We rent inspection cells to factories, mostly for a few weeks at a time, and units come back with knocks and worn cables.
We want our own six-axis arm with a laser line scanner, set up on site by our fitters and run by the customer's people.

1. Volume: 2,000 a year.
2. Reach: 703 mm from the shoulder joint to the wrist centre. Payload: 7 kg, tool included, centred up to 80 mm ahead of the flange and 80 mm beside its axis.
3. Speed: at least 200°/s on the first three joints and 350°/s on the other three.
4. Travel: at least 150° either way at the base. With the scanner on, the wrist bends 110° and the flange rolls 350° either way.
5. Repeatability: 0.03 mm.
6. Mass: 75 kg at most, with scanner and mounting parts.
7. Mounting: four M12 bolts on a 180 mm square on our pedestals; four M8 threads on 234 x 204 mm on our benches.
8. Tool face: ISO 9409-1-31.5-4-M5. The scanner is 102 x 110 x 60 mm, 0.75 kg, with two M4 threads 94 mm apart and two 4 mm pin holes 60 mm apart below, and three M4 threads on top.
9. Customers need ten signal lines of 0.5 A and four 4 mm air hoses near the wrist.
10. Our cabinet holds the servo drives: 200 V, 400 W on average. Its floor cables end in a size 6B power plug (24 poles and earth), a 20-pole signal plug and an 8-pole scanner plug.
11. Customers will run it past its travel. On the first four joints, a full-speed hit may cost one part at most, changed on site.
12. It must not drop when power fails. A person beside it must be able to free one joint at a time.
13. Protection: IP40.

The maker is a machine builder with turning, milling, sheet metal, welding, painting and assembly, and suppliers for castings, forgings, mouldings, heat treatment, circuit boards, cable sets and drives.

## Design

**Loads from the flange back**

I start at the tool. The load's centre lies 80 mm ahead of the flange, and I put the flange 82 mm from the J5 axis. With 80 mm of side offset, the arm about J5 is √(162² + 80²) = 181 mm, so 7 kg gives 12.4 N m. J4 sees the same when the wrist is bent square. J6 sees 7 × 9.81 × 0.08 = 5.5 N m.

I split the reach evenly: 350 mm from J2 to J3, then 351 mm forward and 42 mm up to the wrist centre, which is 353.5 mm in a straight line. Stretched out, with the wrist tilted for the worst case, the load hangs 884 mm from J2 and gives 61 N m. I estimate the arm's own weight at another 87 N m, so J2 must hold about 148 N m.

Repeatability settles the gearing. At the flange, 785 mm out, 0.03 mm is 8 seconds of arc. A planetary gearbox with one minute of backlash would allow 0.23 mm. I use strain wave reducers on all six joints, each with its own crossed roller bearing.

| Joint | Motor | Total ratio | Rated N m | Holding load N m | Speed |
|---|---|---|---|---|---|
| J1 | 600 W | 100 | 133 | none, upright axis | 288°/s |
| J2 | 600 W | 120 | 160 | 148 | 240°/s |
| J3 | 400 W | 100 | 87 | about 58 | 300°/s |
| J4 | 100 W | 75 | 16.8 | 12.4 + wrist | 400°/s |
| J5 | 100 W | 70 | 15.6 | 12.4 + wrist | 405°/s |
| J6 | 80 W | 50 | 8.7 | 5.5 | 600°/s |

Rated torque is motor torque × ratio × 70%, or the reducer's rating if that is less. All the motors then run at 4,700 to 5,000 rpm. J2's peak of 459 N m reaches J1 as tilt, so J1 gets a hat-type unit with a wide race, rated for 580 N m.

**Where the motors go**

J1 to J3 are driven directly. J1's motor stands in a pedestal in the base. J2's lies in the barrel of the upper arm and J3's across the elbow. Outside its cheek, J2's motor would add 104 mm to one side, just where a customer would hit it.

J5 can't be direct. Its reducer's input face is 44 mm left of centre, and an 88 mm motor behind it would end at 132 mm, on a forearm whose cover ends at 61 mm. The motor therefore lies across the forearm, 91.4 mm behind the axis, and drives through a 28:20 belt. J4 must be hollow for the hoses, so its motor sits above and drives by a 42:28 belt. Both belts are tensioned by sliding the motor's plate on slots. J6's motor fits inside the wrist body.

J2, J3 and J5 are held on both sides: reducer on the left, thin ball bearing on the right. The right-hand hubs are open, which gives the wiring its way through.

**Wiring that has to survive rental**

An outside hose pack is simple to replace, but it is also the first thing to snag. I run the main harness inside. It rolls round the J1 pedestal, enters the upper arm through J2's hub, arches round J3 and winds onto a 52 mm drum on J3's motor. Ratchet clips hold it on both sides of each joint.

At J4 and J5 the conductors cross in clock-spring cassettes. Four 4 mm hoses and an earth wire make a 10 mm bundle, which passes J4's 20 mm shaft bore. It twists over 570 mm, including one turn round J3's motor. Signals and air end on a plate on top of the forearm.

The 20-pole plug can't carry six complete encoder cables. A small board in the upper arm therefore makes the encoders' supply and battery feed, and the plug carries their six data pairs with the board's 24 V, the battery's voltage and the screens. The power plug's 24 poles carry eighteen motor phases, five brake lines and one return, so J5 and J6 share a brake line.

The scanner's own cable crosses J5 and J6 in a 780 mm slack loop and enters the forearm by a gland.

**When a customer runs it into the end**

J1 at 288°/s with the arm stretched carries about 120 J (½ × 9.5 kg m² × 5.03², with the inertia estimated). A rubber buffer 10 mm thick would have to take that at 12 kN or more. I let a 16 mm pin of S355 bend instead. Its plastic moment is 16³/6 × 355 = 242 N m, so 120 J bends it by about 28°, and its pocket leaves room for more than 35°. The bent pin is driven out and replaced.

At J2 the arm's waist meets two 20 mm bars in polyurethane sleeves, and J3 has two polyurethane pads. J4 turns more than a full circle, so a pin in its shaft takes a loose steel ring along, whose dog meets a buffer at 272° either way. J5 and J6 have controller limits only.

**Castings, covers and the rest**

The ten structural links are A356, gravity die cast with sand cores, heat-treated to T6 and then milled. The base's connector box is 140 mm wide inside but 118 mm at its rear opening, which no solid die can draw; that rules out pressure die casting. Cast faces that run along the die's pull slope about 3%, and machined faces carry 1.5 mm of stock. Iron would take the links well past the mass limit.

Covers carry no load, so they are pressure die cast in A380, with walls of 3 mm, or 2.5 mm on the forearm. Their screws sit in pockets, where knocks don't reach the heads. Adapters, shaft and flange are turned. Brackets, panels and the scanner's mount are laser-cut sheet.

A 20 mm steel plate takes the M12 studs on 180 mm and the bench screws on 234 x 204 mm. On a pedestal the plate is left off.

**Assembly and service**

Each large motor is joined to its adapter and reducer on the bench. The J1 unit goes into the base, the harness is laid in, and the shoulder follows. The upper arm bolts to the left cheek; then the right cheek closes over the bearing and the harness is clipped. The elbow goes on the same way. J4's gear, shaft and front casting follow, then forearm, wrist, J5's cassette and covers. The harness ends in the elbow at plugs and a hose union. For a new J4 belt, hoses and earth wire come off there.

**Check against the brief**

- Reach: met, 703.5 mm. Payload: not shown. J2 is tightest, at 148 of 160 N m, too close for estimated link masses; they have to be worked out from the model. Heating over a working cycle is to be tested.
- Speed: to be tested. The ratios give 240°/s at the slowest of the first three and 400°/s at the slowest of the rest. But even at the speeds asked for, every motor except J6's turns faster than the 3,000 rpm at which it gives its rated torque (600 W / 1.9 N m = 316 rad/s), and above that the torque falls. What is left has to be worked out from their torque curves.
- Base travel: met, 170° either way. Roll: 400°, with the scanner's loop still to be tested; it bends to about 17 mm at the end, too tight for a moving 6 mm cable, so the longer loop below must ease it.
- Wrist bend: 130° with a bare flange, but missed with the scanner on. The cable loop serves 60° either way, and from 65° the scanner's plug can meet the forearm. With the scanner on, the controller therefore stops the wrist at 60°. For 110° the scanner must stand further ahead on a longer bracket, with an angled plug and a longer loop. Clearance and cable bends through 110° have to be worked out; the longer mount will be less stiff.
- Repeatability: to be tested.
- Mass: met, about 64 of 75 kg.
- Mounting, tool face, scanner fixing, signals, air and floor plugs: met, with M12 on 180 mm and M8 on 234 x 204 mm; M5 on 31.5 mm; M4 at 94 mm and pins at 60 mm; ten 0.5 A lines; four 4 mm hoses; 24, 20 and 8 poles.
- Average power of 400 W: to be tested.
- End hits: J1's pin takes the arm's 120 J by calculation, but the motor may still push while the pin bends. Its peak of 399 N m over 8° would add 56 J and bend the pin more than 41°, past its pocket, so the drive must cut off at the hit; that is to be tested. J2's hit is about 80 J: over 8 mm of sleeve, 100 mm from the axis, it puts at least 1,000 N m of tilt on J1's bearing, rated for 580. J2's stop must give further. J2 to J4 are to be tested as well. J2's bars sit between the cheeks and J4's buffer is glued inside the extender, so their change on site has to be worked out. J4's buffer passes about 3.7 kN at 47 mm, or 174 N m, while friction in the forearm's eight M4 screws holds about 8 × 6 kN × 0.15 × 14.5 mm = 104 N m. Two 6 mm dowels on a 47 mm circle between forearm and hollow shaft therefore carry the whole 174 N m: 3.7 kN each, or 131 MPa in shear. One stands in a slot with 0.04 mm of play, so J4's zero still needs checking after a hit.
- Power failure: every motor has a brake that closes when power goes. J2's must hold 148/120 = 1.2 N m, which is to be tested. Release: J1 to J4 come free singly, by a button on the base and a key switch in the cabinet. This needs 24 V, which the cabinet must keep when power fails, and J2 or J3 must be propped first, or it drops. J5 and J6 come free together, so that part is missed. A switch in the forearm must open either one's brake wire, so that the shared line frees only the other; the drives must trip if it is left so. The switch's place, its wiring and that trip have to be worked out.
- IP40: to be tested. The test wire is 1 mm and could enter a plain 1 mm gap at J1, so the seam there is 0.6 mm. Tolerances and tilt must open it by less than 0.4 mm, and never close it.

The harness loops at J1 and J3 have no margin. I estimate bends of 22 to 23 mm where I want 23 and 22 mm, and both need an endurance test. J4's solid 11 mm buffer will show sink marks. The first castings need an X-ray.

The scanner's longer mount with its angled plug and longer loop, J2's softer stop, and the wrist's brake switch with its wiring and trip, aren't drawn yet, and all are needed before release.

design.py (build123d, millimetres) builds the pieces and their assembly, and ends with product, the parts list, where each made piece names the folder of its shop programs. Part 1 of 5:

FILE: design.py
"""Six-axis arm of 703 mm reach and 7 kg payload, on an adapter plate, with a laser scanner."""
import math
from collections import namedtuple
from functools import cache

from build123d import *


# Every link is drawn in its own frame: origin on its axis, X forward, Y to the robot's left, Z up.
SHOULDER_Z, ARM_L, ELBOW_UP, FOREARM_L, WRIST_L = 399, 350, 42, 351, 82
POSE = (0, 30.5, 42, 11, 2, -5)
RANGES = ((-170, 170), (-100, 135), (-200, 70), (-270, 270), (-130, 130), (-400, 400))
DRAFT = 0.03  # slope of cast faces away from the parting
COVER_WALL = 3
FAR = 600  # larger than any piece
FIT, TIGHT, DRIVEN, RUBBER_TIGHT = 0.04, 0.03, 0.02, 0.9  # taken off a pilot; interference of a bearing seat, of a dowel, of a rubber cap or bush
STOCK = 1.5  # on cast faces that are machined
DOWEL_PLAY, LASER_FIT = 1, 0.1  # the second dowel of a pair stands in a slot: its play along it, and across a laser-cut one
UP, DOWN, LEFT, RIGHT, FORE, AFT = (Vector(v) for v in ((0, 0, 1), (0, 0, -1), (0, 1, 0), (0, -1, 0), (1, 0, 0), (-1, 0, 0)))

# Adapter plate and base
PLATE_L, PLATE_W, PLATE_T, PLATE_R = 278, 236, 20, 12
FOOT, FOOT_T, FOOT_R, FOOT_PITCH, FOOT_SEAT = 210, 18, 16, 180, 13
BASE_H, DRUM_LOW_R, DRUM_R = 217.4, 104, 117
BOX_BACK, BOX_W, BOX_LOW, BOX_TOP, BOX_BEVEL = -150, 154, 12, 208, 14
PAD_X, PAD_Y, PAD_Z, PAD, PAD_T = -114, 80, 164, 52, 13
STOP_X, STOP_D, STOP_TOP, STOP_PLATE_L, STOP_PLATE_W, STOP_PLATE_T, STOP_PLATE_Z = -130, 16, 230, 84, 24, 3, BOX_TOP - 2.5
STOP_SEAT, STOP_SHANK_L, STOP_POCKET_L, STOP_POCKET_W = 184, 32, 56, 17
BENCH_WASHER_T, PRY_X, PRY_W, PRY_H = 1.6, 45, 12, 4
BASE_WALL, BASE_FLOOR, PEDESTAL_R, SOLE_D, SOLE_Z, SOLE_T = 7, 12, 75, 152, 5, 2
PANEL_T, PLUG_Y, PLUG_Z = 3, 26, 58

# Shoulder
SKIRT_Z, CHEEK_Y, CHEEK_SEAM, LEDGE_Z = BASE_H + 0.6, 53, 98, 254  # the seam at J1 keeps out a 1 mm wire
CHEEK_ROWS = ((CHEEK_Y, 77, 70), (CHEEK_SEAM, 74, 67), (140, 59, 52))  # y, radius about J2, half width at the waist
BULGE = ((DRUM_R, SKIRT_Z), (127, 295), (134, 370), (135, 420), (129, 490))  # radius about J1, height
DOME = ((0, 272), (60, 268), (95, 255.5), (135, 226))
NOSE_R, NOSE_W, NOSE_H, NOSE_FLARE = 138, 16, 21, 0.2
CROWN_Z, CROWN_L, CROWN_W, CROWN_GAP = 262, 141, 85, 0.8
LUG_Y, LUG_Z, LUG_PITCH = 122, 240, 32  # for the transport bracket
ROOF_T, HUB_R, WELL_D = 14, 54, 78
SILL_T, SILL_W = 8, 3  # shuts the cable way under the right cover, and seats that cover's lower edge
BAR_SPOTS = ((17, 300), (-47, 300))  # the arm's waist meets their sleeves at 135.3 and -102 degrees
BAR_D, BAR_L, BAR_BOSS_Y, BAR_SLEEVE_D, BAR_SLEEVE_L = 20, 140, CHEEK_Y + 21, 36, 72

# Upper arm: z, front, where its bevel starts, front of the side, half width, back of the side, where that bevel starts, back
ARM_ROWS = ((20, 60, 36, 32, 50, -56, 40, -66), (50, 50, 36, 20, 50, -58, 40, -68), (78, 40, 36, 11, 50, -59, 40, -69),
            (105, 37, 36, 6, 52, -59, 42, -70), (130, 38, 41, 3, 65, -60, 53, -72), (155, 38, 52, 2, 92, -60, 75, -73),
            (180, 40, 68, 7, 110, -59, 90, -74), (205, 50, 87, 20, 115.5, -58, 94, -74), (232, 64, 94, 41, 116, -58, 95, -74),
            (260, 72, 95, 53, 116, -58, 95, -74), (290, 74, 95, 57, 116, -58, 95, -74), (320, 74, 95, 58, 116, -58, 95, -74),
            (ARM_L, 74, 95, 58, 116, -58, 95, -74))
BARREL_R, BARREL_Y, FORK_Y, CROTCH_Z = 75, CHEEK_Y - 1, 62, 194
ARM_SEAM, ARM_KNEE_Z, ARM_TOE_Y, ARM_TOE_Z, ARM_HEEL_Z = 86, 200, 61, 134, 151  # the covers' seat steps in below the knee
ARM_WALL, ARM_SPLIT_Y, ARM_SPLIT_Z = 6, 48, 122
BUFFER_L, BUFFER_W, BUFFER_T, BUFFER_PITCH, J3_BACK_STOP = 50, 20, 10, 30, -201.5

# Elbow housing
ELBOW_Y, ELBOW_R, ELBOW_FRONT, EXTENDER_FRONT = 59, 66, 131, 193
HOOD = Plane((100, 0, 103)).rotated((0, -17, 0))  # seat of the elbow cover
PERCH_X, PERCH_Z, PERCH_PITCH, LAMP_AT, LAMP_D = 121, 113, 30, (-132, 0, 46), 38
ELBOW_WALL = 5
SHELF_Z, SHELF_T, SHELF_FRONT, SHELF_RIGHT = 51, 8, -27, -32  # in the elbow, for the clips of hoses and union and the earth rings
# J4's stop: a flatted pin in the hollow shaft takes a steel drag ring along, whose dog meets a buffer on the extender's lug at 272 degrees either way.
# The buffer takes 16 J in 9 degrees, at about 3.7 kN
DRAG_X, DRAG_T, DRAG_H, DRAG_R, DRAG_ANGLE, DOG_R, DOG_ANGLE, DRAG_PLAY = 161.5, 2.5, 10.5, 39, 38, 51.5, 10, 0.6
DRAG_PIN_D, DRAG_PIN_FLATS, DRAG_PIN_L, DRAG_PIN_R, DRAG_LUG_W = 8, 7, 20, 39.5, 12
SADDLE_RADII, SADDLE_ANGLE, SADDLE_H, SADDLE_WEB = (41, 52.5), 40, 11, 2.5

# Forearm: y, half height at the back, radius at the wrist
FOREARM_BACK = EXTENDER_FRONT + 2 - FOREARM_L
FOREARM_ROWS = ((-57, 45, 35), (-54, 50, 40.5), (-44, 53.5, 44.5), (0, 55, 46), (42, 53.7, 44.7), (53, 51, 40), (59, 46, 35), (61, 41, 31))
SLOT_Y, SLOT_BACK, FOREARM_SEAM, FOREARM_RIGHT_SEAM = 32, -61, 49, -46
DECK_X, DECK_Z, DECK_L, DECK_W, DECK_T = -118, 54, 36, 60, 3  # plate for user signals and air
WRIST_R, WRIST_Y, SNOUT_D, SNOUT_X = 45, SLOT_Y - 1, 60, 48.5
FOREARM_COVER_WALL, ACCESS_D = 2.5, 38  # the bore lets a key reach the hollow shaft's screws
FLANGE_D, FLANGE_T, FLANGE_PCD, FLANGE_RECESS = 40, 10, 31.5, 20  # ISO 9409-1-31.5-4-M5

# Scanner, in the flange's frame
SCANNER_L, SCANNER_W, SCANNER_H, SCANNER_Z, TOOL_T, GUARD_T = 102, 110, 60, 31, 3, 2

# Bought drives: motor flanges and the reducers of J1 to J3 follow catalogue units; the rest is built to order for this arm
Motor = namedtuple("Motor", "frame length cap pilot pcd screw shaft reach key end_screw")
Gear = namedtuple("Gear", "od flange body length tail out proud cup pcd screws screw out_pcd out_screws out_screw race")
MOTOR_80, MOTOR_60 = Motor(80, 104, 22, 70, 90, 5, 16, 30, 5, 5), Motor(60, 102, 22, 50, 70, 4, 14, 28, 5, 5)
MOTOR_40, MOTOR_WRIST = Motor(40, 88, 18, 30, 46, 4, 8, 12, 2, 3), Motor(40, 78, 18, 30, 46, 4, 8, 12, 2, 3)
GEAR_J1 = Gear(142, 45, 122, 57, 0, 96, 4, 82, 132, 12, 5, 55, 8, 10, 111)  # hat type: its wide race bears J2's peak torque as tilt
GEAR_32 = Gear(138, 12, 113, 57, 0, 78, 4, 82, 125, 12, 6, 55, 8, 10, 82)
GEAR_25 = Gear(107, 10, 86, 46, 0, 58, 4, 64, 96, 10, 5, 42, 8, 8, 62)
GEAR_J4 = Gear(95, 8, 74, 19, 25.5, 62, 3, 52, 84, 12, 3, 46, 8, 4, 66)
GEAR_J5 = Gear(70, 17, 70, 19, 0, 50, 2, 51, 62, 5, 4, 32, 9, 4, 54)
GEAR_J6 = Gear(60, 18, 60, 20, 0, 40, 2, 44, 53, 8, 3, 32, 8, 3, 44)
LARGE_GEARS = (GEAR_J1, GEAR_32, GEAR_25)
ADAPTER_T, ADAPTER_SPIGOT, WRIST_ADAPTER_T, WASHER_T, WASHER_D = 12, 2, 5, 3, {8: 15, 10: 20}
J1_SEAT, J2_SEAT, J3_SEAT, J5_SEAT, J6_SEAT = 164, 27, 30, 44, 52  # input faces of the reducers
SEAT_THROAT_R = 56.5  # the large motors pass the seats of J1 and J2
J2_HUB, J3_HUB, HUB_WALL, J5_HUB_BORE = 130, 110, 4, 45  # cable side
HOLLOW_D, INPUT_D, INPUT_L, INPUT_PCD, SHAFT_D, SHAFT_PILOT, SHAFT_BORE = 21, 34, 6, 27.5, 60, 58, 20  # J4
J2_BEARING, J3_BEARING, J5_BEARING = (J2_HUB, 146, 8), (J3_HUB, 126, 8), (50, 65, 7)  # bore, outside, width
J4_BEARING, J4_SEAL = (SHAFT_D, 78, 10), (SHAFT_PILOT, 80, 8)  # the bearing passes over the seal's smaller track
GROUND_TIGHT = 0.01  # J4's ground bearing seat is 60 k5, 0.002 to 0.015 over
# Cassettes of coiled flexible circuit carry the wiring over J4 and J5
J4_COIL_D, J4_COIL_BORE, J4_COIL_W, J4_COIL_X, COIL_LEG_D, COIL_LEG_PCD = 94, 66, 13, 148, 11, 107
TAIL_W, TAIL_T, TAIL_R, TAIL_ROOT, TAIL_END = 8, 3.5, 9, (4, 10), -128  # J4's flat tail; its root lies in a slot of the hollow shaft
J5_COIL_D, J5_COIL_W, J5_COIL_BACK, J5_COIL_FLOOR = 60, 13, -44, -13
COIL_LUG_W, COIL_LUG_H, COIL_LUG_PLAY = 4, 2, 0.4  # the wrist turns J5's cassette by a lug in a notch of its hub
BELT_PITCH, BELT_W, BELT_LINE, PULLEY_W = 3, 6, 12.6, 8  # the belt's line is measured from the motor's flange
J4_BELT, J5_BELT = (42, 28, 43), (28, 20, 91.4)  # teeth on the reducer, on the motor, distance between them
BRACKET_T, J4_MOTOR_Y, J4_PAD_Z, J4_SLIDE = 3, -20, 49, 8
SLOT_WASHER = {4: (4.3, 12, 1.6), 5: (5.3, 15, 2)}  # DIN 7349, over the slots that tension the belts: bore, outside, thickness
BUNDLE, CLIP_W, CLIP_T, CLIP_TIGHT, CELL_D, CELL_L, UNION_D, UNION_L = 16, 12, 1, 0.4, 14.5, 50, 20, 24
THIN_BUNDLE, SCANNER_CABLE_D, SHORT_SPACER, LONG_SPACER = 10, 6, 10, 40
BLOCK_L, BLOCK_T, BLOCK_PITCH, BLOCK_SLOPE = 52, 12, 42, 15  # carries J2's clip on the motor's back
REEL_D, REEL_T, REEL_PCD, ARCH_R = 52, 10, 22, 47  # J3's cable drum, and the harness's fixed arch round it
RING_T, LOCK_WASHER_T, EARTH_BAR_L, EARTH_BAR_T, EARTH_WAYS, EARTH_PITCH = 0.8, 0.5, 80, 9, 9, 6.5
BOARD_L, BOARD_W, BOARD_T, BOARD_AT, BOARD_EDGE = 80, 56, 1.6, (-8, 76, 258), 4.5

# Metric screws: pitch, clearance hole, head, key
THREAD = {3: (0.5, 3.4, 5.5, 2.5), 4: (0.7, 4.5, 7, 3), 5: (0.8, 5.5, 8.5, 4), 6: (1, 6.6, 10, 5), 8: (1.25, 9, 13, 6), 10: (1.5, 11, 16, 8),
          12: (1.75, 13.5, 18, 10)}
LEAD_IN, POINT, SINK = 0.4, math.tan(math.radians(20)), 2.24  # chamfer of seats; slope of a drill's point; countersunk head over its thread


# ---------------------------------------------------------------- sketches and features


def level(z, way=1):
    return Plane((0, 0, z), (1, 0, 0), (0, 0, way))


def side(y, way=1):
    """A plane across Y that faces left (1) or right (-1)."""
    return Plane((0, y, 0), (1, 0, 0), (0, way, 0))


def front(x, way=1):
    return Plane((x, 0, 0), (0, 1, 0), (way, 0, 0))


def outline(plane, corners):
    """A polygon through corners (u, v) or (u, v, radius)."""
    spots = [Vector(c[:2]) for c in corners]
    bends = []
    for k, c in enumerate(corners):
        here, r = spots[k], c[2] if len(c) > 2 else 0
        a, b = (spots[k - 1] - here).normalized(), (spots[(k + 1) % len(spots)] - here).normalized()
        half = math.radians(a.get_angle(b)) / 2
        reach = r / math.tan(half)
        bends.append([here + a * reach, here + (a + b).normalized() * (r / math.sin(half) - r), here + b * reach] if r else [here])
    edges = []
    for bend, following in zip(bends, bends[1:] + bends[:1]):
        edges += [Edge.make_three_point_arc(*bend)] if len(bend) > 1 else []
        edges.append(Edge.make_line(bend[-1], following[0]))
    return plane * Face(Wire(edges))


def prism(plane, corners, length):
    return Solid.extrude(outline(plane, corners), plane.z_dir * length)


def lofted(sections, ruled=True):
    return Solid.make_loft([s.outer_wire() for s in sections], ruled)


def turned(plane, profile):
    """A profile of (radius, height) corners, revolved about the plane's normal."""
    return Solid.revolve(outline(Plane(plane.origin, plane.x_dir, -plane.y_dir), profile), 360, Axis(plane.origin, plane.z_dir))


def block(x0, x1, y0, y1, z0, z1):
    return Solid.make_box(x1 - x0, y1 - y0, z1 - z0, Plane((x0, y0, z0)))


def beyond(plane):
    """All that lies in front of a plane."""
    return prism(plane, oblong(2 * FAR, 2 * FAR), FAR)


def oblong(w, h, r=0, u=0, v=0):
    return [(u - w / 2, v - h / 2, r), (u + w / 2, v - h / 2, r), (u + w / 2, v + h / 2, r), (u - w / 2, v + h / 2, r)]


def mirrored(half):
    """Corners from v = 0 round to v = 0, and back on the other side."""
    return [*half, *((u, -v, *r) for u, v, *r in reversed(half) if v)]


def swapped(corners):
    return [(v, u, *r) for u, v, *r in corners]


def facing(at, way):
    return Plane(at, (0, 1, 0) if abs(way.X) > 0.9 else FORE - way * way.X, way)


def ring(plane, pcd, count, start=0):
    return [plane.from_local_coords(Vector(pcd / 2, 0).rotate(Axis.Z, start + 360 * k / count)) for k in range(count)]


def on_side(y, spots):
    return [Vector(x, y, z) for x, z in spots]


def pairs(*spots):
    return [(s * a, b) for a, b in spots for s in (1, -1) if s > 0 or a]


def post(at, way, d, length, taper=0.0):
    """A round boss that loses taper a side for each millimetre of its length."""
    return turned(facing(at, way), [(0, 0), (d / 2, 0), (d / 2 - taper * length, length), (0, length)])


def zero_mark(at, way, along, length=8):
    """A V that points 1 mm along way: out of a skin a rib, into it a notch. Two of them line up across each joint at its zero."""
    ends = [Plane(Vector(at) + (along - way * DRAFT) * s, way, along) for s in (0, length)]
    return lofted([outline(plane, [(1, 0), (-2, 3), (-2, -3)]) for plane in ends])


def past_stock(plane, pull, half):
    """What lies beyond the machining stock on a face that runs along the die's pull: the stock is ridged at the parting."""
    across = Plane(plane.origin - pull * plane.origin.dot(pull), pull, pull.cross(plane.z_dir))
    eaves = STOCK + DRAFT * (half - 200)
    return prism(across.offset(-FAR), [(-200, eaves), (0, STOCK + DRAFT * half), (200, eaves), (200, FAR), (-200, FAR)], 2 * FAR)


# A bolted joint: the spots under the heads, the way to the heads, and the thickness that it clamps.
Bolts = namedtuple("Bolts", "spots way size length grip head", defaults=["ISO4762"])
# Round features go from their spots into the metal, against the way to the tool.
Round = namedtuple("Round", "kind spots way d depth")
# A milled face between two corners, with all taken off that rises above it.
Flat = namedtuple("Flat", "plane a b rise cutter")


def passing(bolts, depth=None):
    return Round("drill", bolts.spots, bolts.way, THREAD[bolts.size][1], depth or bolts.grip + 0.5)


def tapped(bolts, through=None):
    pitch = THREAD[bolts.size][0]
    return Round("tap", [p - bolts.way * bolts.grip for p in bolts.spots], bolts.way, bolts.size,
                 (through or bolts.length - bolts.grip) + 2.5 * pitch)


def sunk(bolts, depth, d=None):
    return Round("spotface", [p + bolts.way * depth for p in bolts.spots], bolts.way, d or THREAD[bolts.size][2] + 1, depth)


def below(bolts, packing=WASHER_T):
    """The joint below its washers."""
    return bolts._replace(spots=[p - bolts.way * packing for p in bolts.spots], length=bolts.length - packing, grip=bolts.grip - packing)


def countersunk(bolts):
    return Round("countersink", bolts.spots, bolts.way, SINK * bolts.size, SINK * bolts.size / 2)


def from_behind(cut, wall):
    return cut._replace(spots=[p - cut.way * wall for p in cut.spots], way=-cut.way)


def bore(plane, d, depth, kind="bore"):
    return Round(kind, [plane.origin], plane.z_dir, d, depth)


def dowel_seats(pins, way, d, depth, through=None):
    """A reamed hole for the first dowel; for the second a drilled hole, milled to a slot that points to the first."""
    along = (pins[0] - pins[1]).normalized() * (DOWEL_PLAY / 2)
    return [Round("ream", pins[:1], way, d, through or depth), Round("drill", pins[1:], way, d - 0.2, (through or depth) + 1),
            Round("slot", [pins[1] - along, pins[1] + along], way, d + FIT, depth)]


def flat_corners(cut):
    a, b = (cut.plane.to_local_coords(Vector(p)) for p in (cut.a, cut.b))
    return oblong(abs(b.X - a.X), abs(b.Y - a.Y), cut.cutter / 2, (a.X + b.X) / 2, (a.Y + b.Y) / 2)


def round_profile(kind, d, depth):
    r = d / 2
    if kind == "tap":
        pitch = THREAD[d][0]
        core, low = r - pitch / 2, depth + 2 * pitch
        return [(0, 0), (r, 0), (r, -depth), (core, -depth), (core, -low), (0, -low - core * POINT)]
    return {"drill": [(0, 0), (r, 0), (r, -depth), (0, -depth - r * POINT)],
            "ream": [(0, 0), (r + LEAD_IN, 0), (r, -LEAD_IN), (r, -depth), (r - 0.1, -depth), (r - 0.1, -depth - 1), (0, -depth - 1 - r * POINT)],
            "bore": [(0, 0), (r + LEAD_IN, 0), (r, -LEAD_IN), (r, -depth), (0, -depth)],
            "spigot": [(r - LEAD_IN, 0), (r + 6, 0), (r + 6, -depth), (r, -depth), (r, -LEAD_IN)],
            "groove": [(r - 1.5, 0), (r + 1.5, 0), (r + 1.5, -depth), (r - 1.5, -depth)],
            "countersink": [(0, 0), (r, 0), (0, -depth)]}.get(kind, [(0, 0), (r, 0), (r, -depth), (0, -depth)])


def machine(cuts):
    """Takes faces, bores and holes off the part that is being built."""
    for cut in cuts:
        if isinstance(cut, Flat):
            extrude(outline(cut.plane, flat_corners(cut)), cut.rise, dir=cut.plane.z_dir, mode=Mode.SUBTRACT, clean=False)
        elif cut.kind == "slot":
            a, b = cut.spots
            with BuildSketch(Plane((a + b) / 2, b - a, cut.way), mode=Mode.PRIVATE) as slot:
                SlotCenterToCenter((b - a).length, cut.d)
            extrude(slot.sketch, cut.depth, dir=-cut.way, mode=Mode.SUBTRACT, clean=False)
        else:
            with Locations(*[facing(p, cut.way) for p in cut.spots]):
                add(turned(Plane.XY, round_profile(cut.kind, cut.d, cut.depth)), mode=Mode.SUBTRACT, clean=False)


def take(*shapes):
    add(list(shapes), mode=Mode.SUBTRACT, clean=False)


def keep(shape):
    add(shape, mode=Mode.INTERSECT, clean=False)


def join(*shapes):
    add(list(shapes), clean=False)


# ---------------------------------------------------------------- outer shapes of the links


@cache
def base_skin():
    half, crown = FOOT / 2, FOOT / 2 * DRAFT
    with BuildPart() as foot:
        add(prism(level(-10), mirrored([(half + 1, 0), (half - crown, half, FOOT_R), (crown - half, half, FOOT_R), (-half - 1, 0)]), 60))
        add(turned(level(0), [(0, -10), (150, -10), (150, FOOT_T - 3), (DRUM_LOW_R + 3, FOOT_T, 14), (DRUM_LOW_R - 3, FOOT_T + 20),
                              (0, FOOT_T + 20)]), mode=Mode.INTERSECT)
    with BuildPart() as skin:
        add(turned(level(0), [(0, 5), (DRUM_LOW_R, 5), (DRUM_R + 0.5, BASE_H + 10), (0, BASE_H + 10)]))
        add(foot.part)
        w = BOX_W / 2
        box = mirrored([(BOX_LOW - 2, 0), (BOX_LOW, w, 5), (BOX_TOP - BOX_BEVEL, w, 6), (BOX_TOP - 2, w - BOX_BEVEL, 6), (BOX_TOP, 0)])
        add(prism(front(BOX_BACK - 10), swapped(box), 110))
    return skin.part


def cheek_outline(y, r, waist, low):
    """A shoulder cheek from the side: round about J2, drawn in at the waist, and flaring to the skirt or, as a cover, closed by two corners."""
    lean = math.radians(9)
    start, way = (r * math.cos(lean), SHOULDER_Z - r * math.sin(lean)), (-math.sin(lean), -math.cos(lean))
    with BuildLine() as line:
        for s in (1, -1):
            Spline((s * start[0], start[1]), (s * waist, LEDGE_Z + 26), tangents=((s * way[0], way[1]), (0, -1)))
            if low < LEDGE_Z:
                end = TangentArc((s * waist, LEDGE_Z + 26), (s * (waist + 26), low), tangent=(0, -1)) @ 1
            else:
                end = JernArc((s * waist, LEDGE_Z + 26), (0, -1), LEDGE_Z + 26 - low, -s * 90) @ 1
        Line(end, (-end.X, end.Y))
        ThreePointArc(start, (0, SHOULDER_Z + r), (-start[0], start[1]))
    return side(y, -1) * Face(line.wire())


@cache
def bulge(wall=0):
    """The drum's flank runs on up over both cheeks."""
    with BuildPart() as body:
        with BuildSketch(Plane.XZ):
            with BuildLine():
                flank = Spline((DRUM_R - 1.2 - wall, SKIRT_Z - 10), *[(r - wall, z) for r, z in BULGE])
                Polyline(flank @ 1, (0, BULGE[-1][1]), (0, SKIRT_Z - 10), flank @ 0)
            make_face()
        revolve(axis=Axis.Z)
    return body.part


def dome(wall=0):
    with BuildPart() as body:
        with BuildSketch(Plane.XZ):
            with BuildLine():
                top = ThreePointArc(*[(r, z - wall) for r, z in DOME[1:]])
                Polyline(top @ 1, (DOME[-1][0], SKIRT_Z - 20), (0, SKIRT_Z - 20), (0, DOME[0][1] - wall), top @ 0)
            make_face()
        revolve(axis=Axis.Z)
    return body.part


@cache
def shoulder_skin(hand):
    """Skirt and dome with the left (1) or the right (-1) cheek."""
    outer = [2 * b - a for a, b in zip(*CHEEK_ROWS[:2])]
    with BuildPart() as skin:
        add(lofted([cheek_outline(hand * y, r, waist, SKIRT_Z + 14) for y, r, waist in ((CHEEK_Y - 3, *CHEEK_ROWS[0][1:]), outer)]))
        if hand > 0:
            take(past_stock(side(CHEEK_Y + STOCK, -1), FORE, 0))
        add(dome())
        add(bulge(), mode=Mode.INTERSECT)
        nose = lambda d: [(85, SKIRT_Z - 10), (NOSE_R - d, SKIRT_Z - 10), (NOSE_R - d, SKIRT_Z + NOSE_H - d, 3), (85, SKIRT_Z + NOSE_H + 19 - d)]
        flare = prism(level(SKIRT_Z - 20), mirrored([(NOSE_R - back, NOSE_W / 2 + NOSE_FLARE * back) for back in (-2, 56)]), 80)
        add(lofted([outline(side(y, -1), nose(abs(y) / 8)) for y in (-20, 0, 20)]) & flare)
    return skin.part


def arm_section(row, wall=0, flare=1):
    z, fore, y_fore, side_fore, half, side_aft, y_aft, aft = row
    w = wall * flare
    return mirrored([(fore - wall, 0), (fore - wall - DRAFT * y_fore, y_fore - 0.4 * w, 12 - wall), (side_fore - 0.5 * wall, half - w, 7 - wall / 2),
                     (side_aft + 0.5 * wall, half - w, 7 - wall / 2), (aft + wall + DRAFT * y_aft, y_aft - 0.4 * w, 12 - wall), (aft + wall, 0)])


@cache
def arm_skin(wall=0):
    """Waist, fork and covers in one flowing body; with a wall, the room inside it."""
    near = list(zip(ARM_ROWS[:1] + ARM_ROWS, ARM_ROWS, ARM_ROWS[1:] + ARM_ROWS[-1:]))
    with BuildPart() as skin:
        add(lofted([outline(level(row[0]), arm_section(row, wall, math.hypot(1, (b[4] - a[4]) / (b[0] - a[0])))) for a, row, b in near], ruled=False))
        top = arm_section(ARM_ROWS[-1], wall)
        revolve(outline(level(ARM_L), mirrored([*top[:3], (0, top[2][1])])), Axis((0, 0, ARM_L), (0, -1, 0)), 180)
    return skin.part


def fork_slot(wall=0):
    """The gap for the elbow; its floor has draft toward the joint with the cable housing."""
    gap = lambda w: [(-100, CROTCH_Z - w), (12 - w / 2, CROTCH_Z - w, 20), (42 - w / 2, CROTCH_Z - 62 - w), (100, CROTCH_Z - 62 - w), (100, FAR),
                     (-100, FAR)]
    rows = ((-FORK_Y - wall, wall), (FORK_Y + wall, wall)) if wall else ((-FORK_Y, 0), (-ARM_SPLIT_Y, 0.5), (FORK_Y, -2))
    return lofted([outline(side(y, -1), gap(w)) for y, w in rows])


def fork_bevel(hand):
    """Lets the cheek's inner edge clear the shoulder's dome while J2's buffer gives."""
    return post((66, hand * (FORK_Y - 3), 176), LEFT * hand, 74, 17, 0.65)


@cache
def elbow_skin(wall=0):
    """Side outlines from the middle outward; top and rear are bevelled more than the belly."""
    def profile(top, nose, belly):
        top, nose, belly = top + wall, nose + wall, belly + wall
        r = ELBOW_R + 10 - belly
        return [(EXTENDER_FRONT + 12, belly - 13), (EXTENDER_FRONT + 12, 96 - nose), (103, 112 - (top + nose) / 2, 60), (-22, 111 - top, 50),
                (-83 + belly + top / 6, 94 - 0.8 * top, 24 - wall),
                (-r + 4, -r + 2, r - 5), (0.45 * r, -r + 2, r - 8), (78 - belly / 2, belly - 27, 50)]
    rows = ((0, 0, 0, 0), (43 - wall / 3, 1.3, 1.3, 1.3), (48 - wall / 2, 4, 2.5, 2), (55 - 0.8 * wall, 15, 6.5, 4.5))
    sections = [outline(side(s * y, -1), profile(*inset)) for s, part in ((-1, rows[:0:-1]), (1, rows)) for y, *inset in part]
    flanks = [outline(side(s * (ELBOW_Y - wall), -1).rotated((s, 0, 0)), profile(26, 13, 9)) for s in (-1, 1)]
    return lofted([flanks[0], *sections, flanks[1]])


def forearm_outline(y, high, r, back):
    lean = math.atan2(high - r, -FOREARM_BACK)
    touch, end = (r * math.sin(lean), r * math.cos(lean)), r / math.cos(lean) - back * math.tan(lean)
    with BuildLine() as line:
        Polyline(touch, (back, end), (back, -end), (touch[0], -touch[1]))
        ThreePointArc((touch[0], -touch[1]), (r, 0), touch)
    return side(y, -1) * Face(line.wire())


@cache
def forearm_skin(wall=0, back=FOREARM_BACK):
    squeeze = lambda y: y - math.copysign(wall * min(max((abs(y) - 42) / 16, 0), 1), y)
    return lofted([forearm_outline(squeeze(y), high - wall, r - wall, back) for y, high, r in FOREARM_ROWS])


def wrist_slot(wall=0):
    x = SLOT_BACK - wall
    return mirrored([(60, 80), (x - 40, 80), (x, 20, 12 + wall)])


# ---------------------------------------------------------------- drives and bolted joints, in their links' frames


def clocked(plane, angle):
    return Plane(plane.origin, plane.x_dir.rotate(Axis((0, 0, 0), plane.z_dir), angle), plane.z_dir)


def gear_bolts(gear, plane, length, packing=0):
    return Bolts(ring(plane.offset(gear.flange), gear.pcd, gear.screws, 180 / gear.screws), plane.z_dir, gear.screw, length, gear.flange + packing)


def output_bolts(gear, plane, length, grip, head="ISO4762"):
    """On the output face of a reducer; J4 leaves room for its cassette's tail, J6 for the flange's holes, and J5 gives its first place to a dowel."""
    spots = ring(plane.offset(grip), gear.out_pcd, gear.out_screws + gear.out_screws % 2, 22.5 * (gear in (GEAR_J4, GEAR_J6)))
    return Bolts(spots[-gear.out_screws:], plane.z_dir, gear.out_screw, length, grip, head)


def adapter_bolts(gear, plane):
    """Hold the adapter on the reducer's input face until both are bolted into their link."""
    return Bolts(ring(plane.offset(-6), gear.pcd - 2, 2), -plane.z_dir, 4, 12, 6)


def adapter_spigot(gear):
    return gear.cup + 8


def motor_bolts(motor, plane, length, plate=0, head="ISO4762"):
    """The large motors are screwed on from behind their flange, the small ones through a plate into it."""
    if plate:
        return Bolts(ring(plane.offset(plate), motor.pcd, 4, 45), plane.z_dir, motor.screw, length, plate, head)
    return Bolts(ring(plane.offset(-motor.frame / 10), motor.pcd, 4, 45), -plane.z_dir, motor.screw, length, motor.frame / 10)


def end_bolt(motor, plane):
    grip = motor.end_screw / 2
    return Bolts([plane.offset(motor.reach + grip).origin], plane.z_dir, motor.end_screw, 8 if motor.end_screw == 3 else 12, grip)


# A cable clip: its plane has the middle of the bundle as origin and X along it, and faces away from the seat.
Clip = namedtuple("Clip", "plane d")


def clip_on(seat, way, along, d=BUNDLE):
    return Clip(Plane(Vector(seat) + way * (d / 2 + CLIP_T), along, way), d)


def clip_bolt(clip):
    size, length, head = (5, 10, "ISO4762") if clip.d > BUNDLE else (4, 8, "ISO7380")
    return Bolts([clip.plane.from_local_coords((0, clip.d / 2 + 6, CLIP_T - clip.d / 2))], clip.plane.z_dir, size, length, 2 * CLIP_T, head)


def turned_over(bolts):
    """The same screws, put in from the other side."""
    return bolts._replace(spots=[p - bolts.way * bolts.grip for p in bolts.spots], way=-bolts.way)


def spacer_foot(clip, length):
    """Where the spacer under a clip stands."""
    return facing(below(clip_bolt(clip), 2 * CLIP_T + length).spots[0], clip.plane.z_dir)


def spacer_thread(clip, length):
    return bore(spacer_foot(clip, length), 4, 7, "tap")


def block_bolts(plane):
    """Along the axis, into the back of the large motor."""
    x, z = (MOTOR_80.frame - BLOCK_T) / 2 - 1, MOTOR_80.cap - MOTOR_80.length - BLOCK_T
    return Bolts([plane.from_local_coords((x, s * BLOCK_PITCH / 2, z)) for s in (1, -1)], -plane.z_dir, 4, 20, BLOCK_T)


def block_clip(plane):
    """It stands clear of the hub, in the open cheek, and leans toward the axis as the loop does."""
    drop = BLOCK_T / 2 * math.tan(math.radians(BLOCK_SLOPE))
    seat = Plane(plane.location * Pos(MOTOR_80.frame / 2 - drop, 0, MOTOR_80.cap - MOTOR_80.length - BLOCK_T / 2) * Rot(0, BLOCK_SLOPE, 0))
    return clip_on(seat.origin, seat.x_dir, seat.z_dir)


def reel_bolts(plane):
    return Bolts(ring(plane.offset(5.5), REEL_PCD, 2), plane.z_dir, 4, 12, 5.5)


# Each reducer's plane is its input face and looks toward its output; each motor's plane is its flange.
J1_GEAR, J1_OUT = clocked(level(J1_SEAT), 90), level(J1_SEAT + GEAR_J1.length)
J2_GEAR, J2_OUT = clocked(side(J2_SEAT), -105), Plane((0, J2_SEAT + GEAR_32.length, SHOULDER_Z), FORE, LEFT)
J3_GEAR, J3_OUT = clocked(side(J3_SEAT), -25), Plane((0, J3_SEAT + GEAR_25.length, ARM_L), FORE, LEFT)
J4_GEAR, J4_OUT = Plane((ELBOW_FRONT, 0, ELBOW_UP), LEFT, FORE), front(ELBOW_FRONT + GEAR_J4.length - FOREARM_L)
J5_GEAR, J5_OUT = side(J5_SEAT, -1), side(J5_SEAT - GEAR_J5.length, -1)
J6_GEAR, J6_OUT = front(J6_SEAT), clocked(front(-FLANGE_T), 90)
J1_MOTOR, J2_MOTOR, J3_MOTOR = (p.offset(-ADAPTER_T) for p in (J1_GEAR, J2_GEAR, J3_GEAR))
J4_INPUT = J4_GEAR.offset(-GEAR_J4.tail - INPUT_L)
J4_LINE = J4_INPUT.offset(-7.5)
J4_MOTOR = Plane((J4_LINE.origin.X - BELT_LINE, J4_MOTOR_Y, ELBOW_UP + math.sqrt(J4_BELT[2] ** 2 - J4_MOTOR_Y ** 2)), DOWN, FORE)
J5_MOTOR = Plane((-J5_BELT[2], J5_SEAT - BRACKET_T, 0), DOWN, LEFT)
J5_INPUT = side(J5_SEAT - BRACKET_T)  # its shaft stands out as far as the motor's
J6_MOTOR = clocked(J6_GEAR.offset(-WRIST_ADAPTER_T), 90)

J1_GEAR_BOLTS, J1_OUT_BOLTS = gear_bolts(GEAR_J1, J1_GEAR, 70, ADAPTER_T), output_bolts(GEAR_J1, J1_OUT, 30, 13 + WASHER_T)
J2_GEAR_BOLTS, J2_OUT_BOLTS = gear_bolts(GEAR_32, J2_GEAR, 35, ADAPTER_T), output_bolts(GEAR_32, J2_OUT, 30, CHEEK_SEAM - J2_OUT.origin.Y + WASHER_T)
J3_GEAR_BOLTS, J3_OUT_BOLTS = gear_bolts(GEAR_25, J3_GEAR, 30, ADAPTER_T), output_bolts(GEAR_25, J3_OUT, 25, ARM_SEAM - J3_OUT.origin.Y + WASHER_T)
J4_GEAR_BOLTS, J4_OUT_BOLTS = gear_bolts(GEAR_J4, J4_GEAR, 16), output_bolts(GEAR_J4, J4_OUT, 30, 24)
J5_GEAR_BOLTS = Bolts(ring(side(FOREARM_SEAM), GEAR_J5.pcd, GEAR_J5.screws), LEFT, GEAR_J5.screw, 12, FOREARM_SEAM - J5_SEAT)
J5_OUT_BOLTS, J5_KEY = output_bolts(GEAR_J5, J5_OUT, 10, 4, "ISO10642"), ring(J5_OUT, GEAR_J5.out_pcd, 1)
J6_GEAR_BOLTS, J6_OUT_BOLTS = gear_bolts(GEAR_J6, J6_GEAR, 30, WRIST_ADAPTER_T), output_bolts(GEAR_J6, J6_OUT, 12, 6.8)
J4_PULLEY_BOLTS = Bolts(ring(J4_LINE.offset(-PULLEY_W / 2), INPUT_PCD, 6), AFT, 3, 16, 7.5 + PULLEY_W / 2)
SHAFT_END = front(FOREARM_BACK + 2)
FOREARM_BOLTS = Bolts(ring(SHAFT_END.offset(8), 29, 8, 22.5), FORE, 4, 16, 8)
SHAFT_PINS = ring(SHAFT_END, 47, 2, 90)  # carry the blow of J4's stop, between the heads of the shaft's screws
COIL_LEG_L, SPOUT_L = J4_COIL_X + J4_COIL_W - ELBOW_FRONT, 14
J4_COIL = clocked(J4_GEAR, 60)  # its X points to the spout for the leads
J4_COIL_BOLTS, J4_SPOUT = Bolts(ring(J4_COIL.offset(22), COIL_LEG_PCD, 2, 60), FORE, 4, 30, 22), ring(J4_COIL, COIL_LEG_PCD, 1)
J5_COIL = side(-SLOT_Y - 9, -1)
J5_COIL_BOLTS = Bolts([J5_COIL.from_local_coords((J5_COIL_BACK + 4, s * 18, 3)) for s in (1, -1)], RIGHT, 3, 8, 3)

STUDS = [Vector(x, y, 0) * (FOOT_PITCH / 2) for x in (1, -1) for y in (1, -1)]
FOOT_PINS = [Vector(FOOT_PITCH / 2 - 20, FOOT_PITCH / 2 + 3, 0), Vector(20 - FOOT_PITCH / 2, -FOOT_PITCH / 2 - 3, 0)]
BENCH_BOLTS = Bolts([Vector(x, y, BENCH_WASHER_T) for x, y in pairs((117, 102), (117, -102))], UP, 8, 30, PLATE_T + BENCH_WASHER_T)
SPARE_HOLES = [Vector(117, y, 0) for y in (20, -20)]
SOLE_BOLTS = Bolts(ring(level(SOLE_Z - SOLE_T), SOLE_D - 12, 4, 45), DOWN, 4, 8, SOLE_T, "ISO7380")
PANEL_BOLTS = Bolts([Vector(BOX_BACK - PANEL_T, y, z) for y, z in pairs((67, 23), (67, 106), (64, 189))], AFT, 4, 10, PANEL_T)
PAD_BOLT = Bolts([Vector(PAD_X, PAD_Y + PAD_T, PAD_Z)], LEFT, 6, 20, PAD_T, "ISO10642")
STOP_BOLTS = Bolts([Vector(STOP_X, s * (STOP_PLATE_L / 2 - 6), STOP_PLATE_Z + STOP_PLATE_T) for s in (1, -1)], UP, 4, 10, STOP_PLATE_T, "ISO7380")
CROWN_BOLTS = Bolts([Vector(x, y, CROWN_Z + 3) for x, y in pairs((58, 22), (58, -22))], UP, 4, 8, 3, "ISO7380")
CHEEK_SPOTS = pairs((0, SHOULDER_Z + 68.5), (61, SHOULDER_Z + 31), (64, 357), (62, 288))
SKIRT_BOLTS = Bolts(on_side(-CHEEK_Y - 8, pairs((94, 230))), RIGHT, 6, 20, 8)
CHEEK_FOOT_BOLTS = Bolts(on_side(-CHEEK_Y - 8, pairs((46, 258.5))), RIGHT, 5, 16, 8)
CHEEK_PINS = on_side(-CHEEK_Y, pairs((76, 230)))
EARTH_GRIP = RING_T + LOCK_WASHER_T
SHOULDER_EARTH = Bolts(on_side(-BAR_BOSS_Y - EARTH_GRIP, [(-20, 292)]), RIGHT, 4, 8, EARTH_GRIP)
ELBOW_EARTHS = [Bolts([Vector(-42, y, SHELF_Z + EARTH_GRIP)], UP, 4, 8, EARTH_GRIP) for y in (39, 27)]
FOREARM_EARTHS = [Bolts([p], RIGHT, 4, 8, EARTH_GRIP) for p in on_side(J5_MOTOR.origin.Y - 7 - EARTH_GRIP, [(-131, -28), (-116, -31)])]
WRIST_EARTH = Bolts([Vector(0, 3.5, 30 + EARTH_GRIP)], UP, 4, 8, EARTH_GRIP)
SCANNER_EARTH = Bolts([Vector(-EARTH_GRIP, 28, 16.5)], AFT, 4, 8, EARTH_GRIP)
EARTH_BAR = Plane((-PEDESTAL_R - 3, 0, 125), LEFT, AFT)
EARTH_BAR_BOLTS = Bolts(ring(EARTH_BAR.offset(EARTH_BAR_T), EARTH_BAR_L - 10, 2), AFT, 4, 16, EARTH_BAR_T)
ARM_SPOTS = [*pairs((0, ARM_L + 65), (64, ARM_L + 13), (64, 281)), (29, 212), (-65, 212)]
ARM_TOE_SPOTS = [(-3, 142), (-55, 142)]
FORK_BOLTS = Bolts(on_side(-ARM_SPLIT_Y - 7, [(-52, 180), (0, 180), (-52, 159), (-4, 159)]), RIGHT, 5, 16, 7)
FORK_PINS = on_side(-ARM_SPLIT_Y, [(-63, 170), (13, 166)])
HOOD_BOLTS = Bolts([HOOD.from_local_coords((u, y, 4)) for y, u in pairs((46, -11), (54, -95), (34, -178))], HOOD.z_dir, 4, 10, 4)
EXTENDER_BOLTS = Bolts([Vector(ELBOW_FRONT + 30, y, ELBOW_UP + z) for y, z in pairs((48, 36), (48, -36))], FORE, 5, 40, 30)
J4_BRACKET_GRIP, J5_PLATE_GRIP = (BRACKET_T + SLOT_WASHER[size][2] for size in (5, 4))
J4_BRACKET_BOLTS = Bolts([Vector(62, y, J4_PAD_Z + J4_BRACKET_GRIP) for y in (21, 38)], UP, 5, 14, J4_BRACKET_GRIP)
J5_PLATE_BOLTS = Bolts(on_side(J5_MOTOR.origin.Y + J5_PLATE_GRIP, [(J5_MOTOR.origin.X - 8, s * 30) for s in (1, -1)]), LEFT, 4, 12, J5_PLATE_GRIP)
FOREARM_LEFT_BOLTS = Bolts(on_side(FOREARM_SEAM + 5.5, swapped(pairs((47, -148), (42, -72), (32, -28), (24, 20)))), LEFT, 3, 10, 5.5)
FOREARM_RIGHT_BOLTS = Bolts(on_side(FOREARM_RIGHT_SEAM - 4, swapped(pairs((46, -147.5), (42, -66), (28, 26)))), RIGHT, 3, 10, 4)
PRONG_BOLTS = Bolts(on_side(-SLOT_Y - 8, swapped(pairs((42, -137), (41, -92)))), RIGHT, 4, 16, 8)
PRONG_PINS = on_side(-SLOT_Y, [(FOREARM_BACK + 5, 0), (SLOT_BACK - 13, -27)])
DECK_BOLTS = Bolts([Vector(DECK_X + x, y, DECK_Z + DECK_T) for x, y in pairs((14, 24), (14, -24))], UP, 3, 8, DECK_T, "ISO7380")
BLANK_BOLT = Bolts([Vector(FOREARM_BACK + 7, 0, DECK_Z)], UP, 4, 8, 0, "ISO7380")  # shuts a thread for the user's cable clip
HATCH_Z, HATCH_T = 40, 2
HATCH_BOLTS = Bolts([Vector(x, y, HATCH_Z + HATCH_T) for x, y in pairs((15, 13), (15, -13))], UP, 3, 8, HATCH_T, "ISO7380")
BOARD = Plane(BOARD_AT, FORE, LEFT)
BOARD_SPOTS = pairs((BOARD_L / 2 - BOARD_EDGE, BOARD_W / 2 - BOARD_EDGE), (BOARD_L / 2 - BOARD_EDGE, BOARD_EDGE - BOARD_W / 2))
BOARD_BOLTS = Bolts([BOARD.from_local_coords((*p, BOARD_T)) for p in BOARD_SPOTS], LEFT, 3, 8, BOARD_T, "ISO7380")


def buffer_bolts(seat):
    return Bolts(ring(seat.offset(3), BUFFER_PITCH, 2), seat.z_dir, 4, 10, 3, "ISO7380")


def buffer_cuts(seat, span):
    """The seat is milled over a span of its Y."""
    return [Flat(seat, *[seat.from_local_coords((s * (BUFFER_L / 2 + 7), y, 0)) for s, y in zip((1, -1), span)], 10, 10), tapped(buffer_bolts(seat))]


# J3's buffers: the elbow's perch meets the first, on the arm; the second, under the extender, meets the arm's crotch at 70.4 degrees
BACK_BUFFER = Plane(Pos(0, 0, ARM_L) * Rot(0, J3_BACK_STOP, 0) * Plane((PERCH_X - 3, 0, PERCH_Z + BUFFER_T), LEFT, DOWN).location)
FRONT_BUFFER = Plane((177, -20, -27.5), LEFT, DOWN).rotated((0, -6, 0))


def cheek_bolts(hand):
    return Bolts(on_side(hand * (CHEEK_SEAM + 4), CHEEK_SPOTS), LEFT * hand, 4, 10, 4)


def arm_bolts(hand):
    return Bolts(on_side(hand * (ARM_SEAM + 4), ARM_SPOTS) + on_side(hand * (ARM_TOE_Y + 4), ARM_TOE_SPOTS), LEFT * hand, 4, 10, 4)


def lug_bolts(hand):
    return Bolts(on_side(hand * LUG_Y, pairs((LUG_PITCH / 2, LUG_Z))), LEFT * hand, 8, 10, 0)


def panel_plane(y, z):
    return Plane((BOX_BACK - PANEL_T, y, z), LEFT, AFT)


def power_bolts(plane):
    """Heavy-duty housing of size 6B: M4 on 32 x 70, over a cut-out of 35 x 52."""
    return Bolts([plane.from_local_coords((*p, 4)) for p in pairs((16, 35), (16, -35))], plane.z_dir, 4, 8, 4, "ISO7380")


POWER_SOCKET, POWER_WINDOW = panel_plane(PLUG_Y, PLUG_Z), (35, 52)
POWER_BOLTS = power_bolts(POWER_SOCKET)


def round_j1(r, angle, z=0):
    return Vector(r, 0, z).rotate(Axis.Z, angle)


def round_y(r, angle, y=0):
    return Vector(r, y, 0).rotate(Axis.Y, -angle)


LOOP_R = 88  # the harness rolls round the pedestal on this radius
BASE_CLIP = clip_on(round_j1(LOOP_R + 13, 172, BOX_LOW + 6), UP, round_j1(1, 60))
SKIRT_CLIP = clip_on(round_j1(LOOP_R + 6, 200, SKIRT_Z), DOWN, round_j1(1, 98))  # toed in, as the loop pulls toward the reducer
CHEEK_CLIP = clip_on((20, -BAR_BOSS_Y, 282), RIGHT, UP)
J2_CLIP = block_clip(J2_MOTOR)
# Over J3 the harness arches round the hub just under the cover, hangs from the brow clip in a U nearer the floor, and winds onto the drum
ARCH_SEAT, REEL = 2 - ARM_SEAM - SHORT_SPACER, Plane(J3_MOTOR.offset(-MOTOR_60.length).origin, J3_MOTOR.x_dir, RIGHT)
ARCH_CLIPS = [clip_on((ARCH_R - 1, ARCH_SEAT, 318), RIGHT, DOWN), clip_on(round_y(ARCH_R, 140, ARCH_SEAT) + UP * ARM_L, RIGHT, round_y(1, 45))]
BROW_CLIP = clip_on((-55, -FORK_Y - 16, 314), RIGHT, round_y(1, 286))
REEL_CLIP = clip_on(round_y((REEL_D + BUNDLE) / 2 + CLIP_T, 42, REEL.origin.Y - REEL_T - 2 * CLIP_T), LEFT, round_y(1, -48))
REEL_CLIP_BOLT = turned_over(clip_bolt(REEL_CLIP))
CREST_CLIP = clip_on(HOOD.from_local_coords((-124, 10, 0)), HOOD.z_dir, LEFT)
CELL_CLIP = clip_on((-22, FORK_Y + 14, 203), LEFT, AFT, CELL_D - CLIP_TIGHT)
UNION_CLIP = clip_on((-57, -3, SHELF_Z), UP, RIGHT, UNION_D - CLIP_TIGHT)
HOSE_CLIP = clip_on((SHELF_FRONT - 6, -28, SHELF_Z), UP, FORE, THIN_BUNDLE)
SCANNER_CLIP = clip_on((-LONG_SPACER, -78, 23), AFT, LEFT.rotate(Axis.X, 40), SCANNER_CABLE_D)
FOREARM_GLAND, FOREARM_GLAND_D, FOREARM_GLAND_L = Plane((-133, FOREARM_ROWS[0][0], 27), FORE, RIGHT), 12, 20  # for the scanner's cable


# ---------------------------------------------------------------- castings: body with its stock, cored room, machining


def cast_link(body, room, cuts):
    with BuildPart() as link:
        join(body)
        take(room)
        machine(cuts)
    return link.part


def sync_boss(low, high):
    """Carries the mark of J1's zero."""
    return lofted([outline(side(y, -1), oblong(10 + grow, high - low, 3, 0, (low + high) / 2)) for y, grow in ((DRUM_R - 3, 5), (DRUM_R + 2, 0))])

def base_body():
    with BuildPart() as body:
        join(base_skin())
        for plane, half in ((level(0, -1), FOOT / 2), (level(BASE_H), DRUM_R), (front(BOX_BACK, -1), BOX_W / 2)):
            take(past_stock(plane, LEFT, half))
        join(sync_boss(BASE_H - 12, BASE_H + 1))
        take(prism(side(DRUM_R + 5, -1), oblong(1.5, 12, 0, 0, BASE_H), 4.5))
        join(lofted([outline(side(y, -1), oblong(PAD + grow, PAD + grow, 7, PAD_X, PAD_Z)) for y, grow in ((PAD_Y - 8, 10), (PAD_Y, 4))]))
    return body.part


def base_room():
    """A ring for the harness loop, the pedestal for the motor, and the connector box."""
    seat, w = J1_MOTOR.origin.Z, BOX_W / 2 - BASE_WALL
    with BuildPart() as room:
        join(prism(front(BOX_BACK + 12), swapped(mirrored([(BOX_LOW + 6, w, 4), (BOX_TOP - 9, w, 16)])), 60))
        join(prism(front(BOX_BACK - 25), oblong(2 * w - 22, 156, 8, 0, 104), 50))
        take(turned(level(160), [(0, 0), (DRUM_R - 1, 0), (DRUM_R - 1, 60), (0, 60)]),
             prism(level(STOP_SEAT - STOP_SHANK_L), oblong(34, 38, 13, STOP_X + 3), 60),
             prism(level(STOP_SEAT - 6), oblong(STOP_POCKET_W + 20, STOP_POCKET_L + 10, 8, STOP_X + 5), 40),
             *[post(p, DOWN, 11, 17) for p in STOP_BOLTS.spots])
        join(turned(level(BASE_FLOOR), [(PEDESTAL_R, 0, 3), (DRUM_LOW_R - BASE_WALL, 0, 3), (DRUM_R - BASE_WALL + 1, BASE_H + 10),
                                        (PEDESTAL_R, BASE_H + 10)]))
        take(prism(-EARTH_BAR.offset(STOCK), oblong(EARTH_BAR_L + 4, 14, 3), 20))
        join(turned(level(0), [(0, -25), (65, -25), (65, 22), (69, 30), (69, seat - 14), (SEAT_THROAT_R, seat - 11),
                               (SEAT_THROAT_R, seat + STOCK), (69, seat + STOCK), (69, seat + 20), (PEDESTAL_R + 8, seat + 20),
                               (PEDESTAL_R + 8, BASE_H + 15), (0, BASE_H + 15)]))
        join(prism(front(-100), oblong(56, 52, 10, 0, 52), 50))
        join(prism(level(STOP_SEAT + STOCK), oblong(STOP_POCKET_W - 2 * STOCK, STOP_POCKET_L - 2 * STOCK, 5, STOP_X), 45))
    return room.part


BASE_CUTS = [
    Flat(level(0, -1), (-220, -220, 0), (220, 220, 0), 6, 80), Flat(level(BASE_H), (-220, -220, 0), (220, 220, 0), 6, 80),
    Flat(front(BOX_BACK, -1), (0, -180, -100), (0, 180, 320), 6, 80),
    *[Flat(side(hand * 77.5, hand), (end * 72, 0, FOOT_SEAT), (end * 125, 0, FOOT_SEAT + 12), 29, 10) for hand in (1, -1) for end in (1, -1)],
    bore(level(0, -1), SOLE_D + 0.6, SOLE_Z, "recess"), Round("drill", STUDS, DOWN, THREAD[12][1], FOOT_SEAT + 0.5),
    *dowel_seats(FOOT_PINS, DOWN, 6, 9, FOOT_T + 1), tapped(SOLE_BOLTS), from_behind(tapped(clip_bolt(BASE_CLIP), 8), 8),
    bore(J1_MOTOR.offset(20), GEAR_J1.od, 20), tapped(J1_GEAR_BOLTS, 14),
    *[Flat(level(z), (STOP_X - w / 2, -l / 2, 0), (STOP_X + w / 2, l / 2, 0), BOX_TOP + 0.5 - z, cutter)
      for z, w, l, cutter in ((STOP_PLATE_Z, STOP_PLATE_W + 1, STOP_PLATE_L + 16, 10), (STOP_SEAT, STOP_POCKET_W, STOP_POCKET_L, 12))],
    Round("ream", [Vector(STOP_X, 0, STOP_SEAT)], UP, STOP_D, STOP_SHANK_L + 1), tapped(STOP_BOLTS),
    *[Flat(level(PRY_H, -1), (PRY_X - PRY_W / 2, s * (FOOT / 2 - 5), 0), (PRY_X + PRY_W / 2, s * (FOOT / 2 + 12), 0), PRY_H + 0.5, 8) for s in (1, -1)],
    Round("drill", [p + AFT * math.copysign(11, p.X) for p in FOOT_PINS], DOWN, 5, FOOT_T + 8),  # pilots for new dowels
    Flat(EARTH_BAR, *[EARTH_BAR.from_local_coords((s * (EARTH_BAR_L / 2 + 14), s * 12, 0)) for s in (1, -1)], 3, 20), tapped(EARTH_BAR_BOLTS),
    Round("drill", [p + FORE * (PANEL_T + POWER_BOLTS.grip) for p in POWER_BOLTS.spots[:2]], AFT, 5, 2),
    tapped(PANEL_BOLTS), tapped(PAD_BOLT, PAD_Y - BOX_W / 2 + BASE_WALL)]


def make_base():
    return cast_link(base_body(), base_room(), BASE_CUTS)


def lug(hand):
    rim = lambda g: [(u, v + LUG_Z, r) for u, v,
                     r in ((25 + g, -8 - g, 7.5), (25 + g, 8 + g, 7.5), (0, 9 + g, 0), (-25 - g, 8 + g, 7.5), (-25 - g, -8 - g, 7.5), (0, -9 - g, 0))]
    with BuildPart() as boss:
        join(lofted([outline(side(hand * y, -1), rim(g)) for y, g in ((LUG_Y - 12, 2), (LUG_Y + 4, 0))]))
        take(past_stock(side(hand * LUG_Y, hand), FORE, 0))
    return boss.part


def cheek_stock(hand):
    """What the cover takes the place of, less the stock on its seat and on the ledge."""
    with BuildPart() as off:
        join(past_stock(side(CHEEK_SEAM), FORE, 75) if hand > 0 else beyond(side(-CHEEK_SEAM - STOCK, -1)))
        keep(past_stock(level(LEDGE_Z), FORE, 75) if hand > 0 else past_stock(level(LEDGE_Z), LEFT, 125))
    return off.part


def cheek_cuts(hand):
    return [Flat(level(SKIRT_Z, -1), (-240, -240, 0), (240, 240, 0), 7, 80),
            Flat(side(hand * CHEEK_SEAM, hand), (-110, 0, LEDGE_Z - 0.5), (110, 0, 510), 28, 20),
            Flat(side(hand * LUG_Y, hand), (-60, 0, LUG_Z - 16), (60, 0, LUG_Z + 16), 3, 20), tapped(cheek_bolts(hand)), tapped(lug_bolts(hand)),
            *[bore(facing(p, RIGHT * hand), BAR_D + FIT, BAR_L / 2 - CHEEK_Y + 0.2) for p in on_side(hand * CHEEK_Y, BAR_SPOTS)]]


def bar_bosses(hand):
    return [post(p, RIGHT * hand, BAR_D + 12, 16, -0.1) for p in on_side(hand * BAR_BOSS_Y, BAR_SPOTS)]


def crown_outline(grow):
    return oblong(CROWN_L + 2 * grow, CROWN_W + 2 * grow, 26.5 + grow)


def shoulder_body():
    with BuildPart() as body:
        join(shoulder_skin(1))
        join(lug(1))
        join(sync_boss(SKIRT_Z - 9, SKIRT_Z + 9), zero_mark((0, CHEEK_Y + 1, SHOULDER_Z + CHEEK_ROWS[0][1] - 0.3), UP, LEFT))
        for off in (cheek_stock(1), past_stock(level(SKIRT_Z, -1), FORE, NOSE_R), past_stock(side(-CHEEK_Y, -1), FORE, 105)):
            take(off)
    return body.part


def shoulder_room():
    """Under the dome, the well for the J1 screws, the tub for the J2 reducer, and a pocket in the cheek."""
    with BuildPart() as under:
        join(turned(level(0), [(HUB_R, SKIRT_Z - 25), (HUB_R, CROWN_Z - ROOF_T, 8), (90, CROWN_Z - ROOF_T, 10), (110, 238, 5), (110, SKIRT_Z - 25)]))
        keep(block(-FAR, FAR, 11 - CHEEK_Y, 100, 0, FAR))
        take(post(clip_bolt(SKIRT_CLIP).spots[0] + round_j1(6, 200, -6), UP, 28, 60))
    with BuildPart() as well:
        join(lofted([outline(level(CROWN_Z + h), crown_outline(h / 10)) for h in (0, 30)]))
        join(post((0, 0, below(J1_OUT_BOLTS).spots[0].Z + STOCK), UP, WELL_D, 40), post((0, 0, SKIRT_Z - 20), UP, 30, 45))
    with BuildPart() as pocket:
        join(prism(side(150, -1), oblong(98, 90, 12, 0, 311), 150 - CHEEK_Y - 9))
        take(post((0, 0, SHOULDER_Z), LEFT, 132, 160), *bar_bosses(1))
    tub = post((0, 20, SHOULDER_Z), LEFT, GEAR_32.body + 3, J2_OUT.origin.Y - 23)
    return Compound([*under.solids(), *well.solids(), *pocket.solids(), tub])


SHOULDER_CUTS = [
    *cheek_cuts(1), Flat(side(-CHEEK_Y, -1), (-200, 0, 180), (200, 0, 310), 6, 80),
    Flat(side(DRUM_R + 1), (-1.1, 0, SKIRT_Z - 12), (1.1, 0, SKIRT_Z + 6), 2, 2),
    bore(level(SKIRT_Z, -1), GEAR_J1.out, 3), from_behind(passing(J1_OUT_BOLTS, 16), J1_OUT_BOLTS.grip), sunk(below(J1_OUT_BOLTS), 2, WASHER_D[10] + 0.5),
    from_behind(tapped(CROWN_BOLTS, ROOF_T), ROOF_T), tapped(clip_bolt(SKIRT_CLIP)),
    bore(-J2_OUT.offset(-3), GEAR_32.out, 3), passing(below(J2_OUT_BOLTS)), Round("drill", [Vector(0, LUG_Y, LUG_Z + 1)], LEFT, 10, 12),
    tapped(SKIRT_BOLTS), tapped(CHEEK_FOOT_BOLTS), Round("ream", CHEEK_PINS, RIGHT, 6 - DRIVEN, 12)]


def make_shoulder():
    return cast_link(shoulder_body(), shoulder_room(), SHOULDER_CUTS)


def shoulder_cable_housing_body():
    with BuildPart() as body:
        join(shoulder_skin(-1))
        join(lug(-1))
        for off in (beyond(side(STOCK - CHEEK_Y)), cheek_stock(-1), past_stock(level(SKIRT_Z, -1), LEFT, DRUM_R)):
            take(off)
    return body.part


def shoulder_cable_housing_room():
    floor = -CHEEK_Y - 9
    with BuildPart() as room:
        join(prism(side(floor - 1, -1), oblong(112, 84, 4, 0, SKIRT_Z + 22), 70))
        keep(post((0, 0, 0), UP, 2 * DRUM_R - 12, FAR))
        take(block(-FAR, FAR, -FAR, SILL_W - CHEEK_SEAM, LEDGE_Z - SILL_T, FAR))
        join(lofted([cheek_outline(y, r, waist, LEDGE_Z + 3) for y, r, waist in ((floor, 70, 62), (-140, 67, 60))]))
        take(*[post(p, RIGHT, 13, 60) for p in on_side(-CHEEK_Y, CHEEK_SPOTS)])
        take(*[post(p + LEFT * 20, RIGHT, 15, 20, -0.1) for p in lug_bolts(-1).spots],
             post(below(SHOULDER_EARTH, EARTH_GRIP - STOCK).spots[0], LEFT, 12, 16, -0.1))
        take(*bar_bosses(-1))
        take(post(CHEEK_CLIP.plane.from_local_coords((0, 6, -BUNDLE / 2 - CLIP_T)), LEFT, 26, 16, -0.1))
        join(post((0, -30, SHOULDER_Z), RIGHT, J2_HUB - 12, 40))
    return room.part


SHOULDER_CABLE_HOUSING_CUTS = [
    *cheek_cuts(-1), Flat(side(-CHEEK_Y), (-200, 0, 120), (200, 0, 580), 3, 80),
    bore(Plane((0, -CHEEK_Y, SHOULDER_Z), FORE, LEFT), J2_BEARING[1] + FIT, J2_BEARING[2] + 2),
    sunk(SKIRT_BOLTS, 22), passing(SKIRT_BOLTS), sunk(CHEEK_FOOT_BOLTS, 40, 9.5), passing(CHEEK_FOOT_BOLTS), *dowel_seats(CHEEK_PINS, LEFT, 6, 9),
    tapped(clip_bolt(CHEEK_CLIP)), sunk(below(SHOULDER_EARTH, EARTH_GRIP), 2, 14), tapped(SHOULDER_EARTH)]
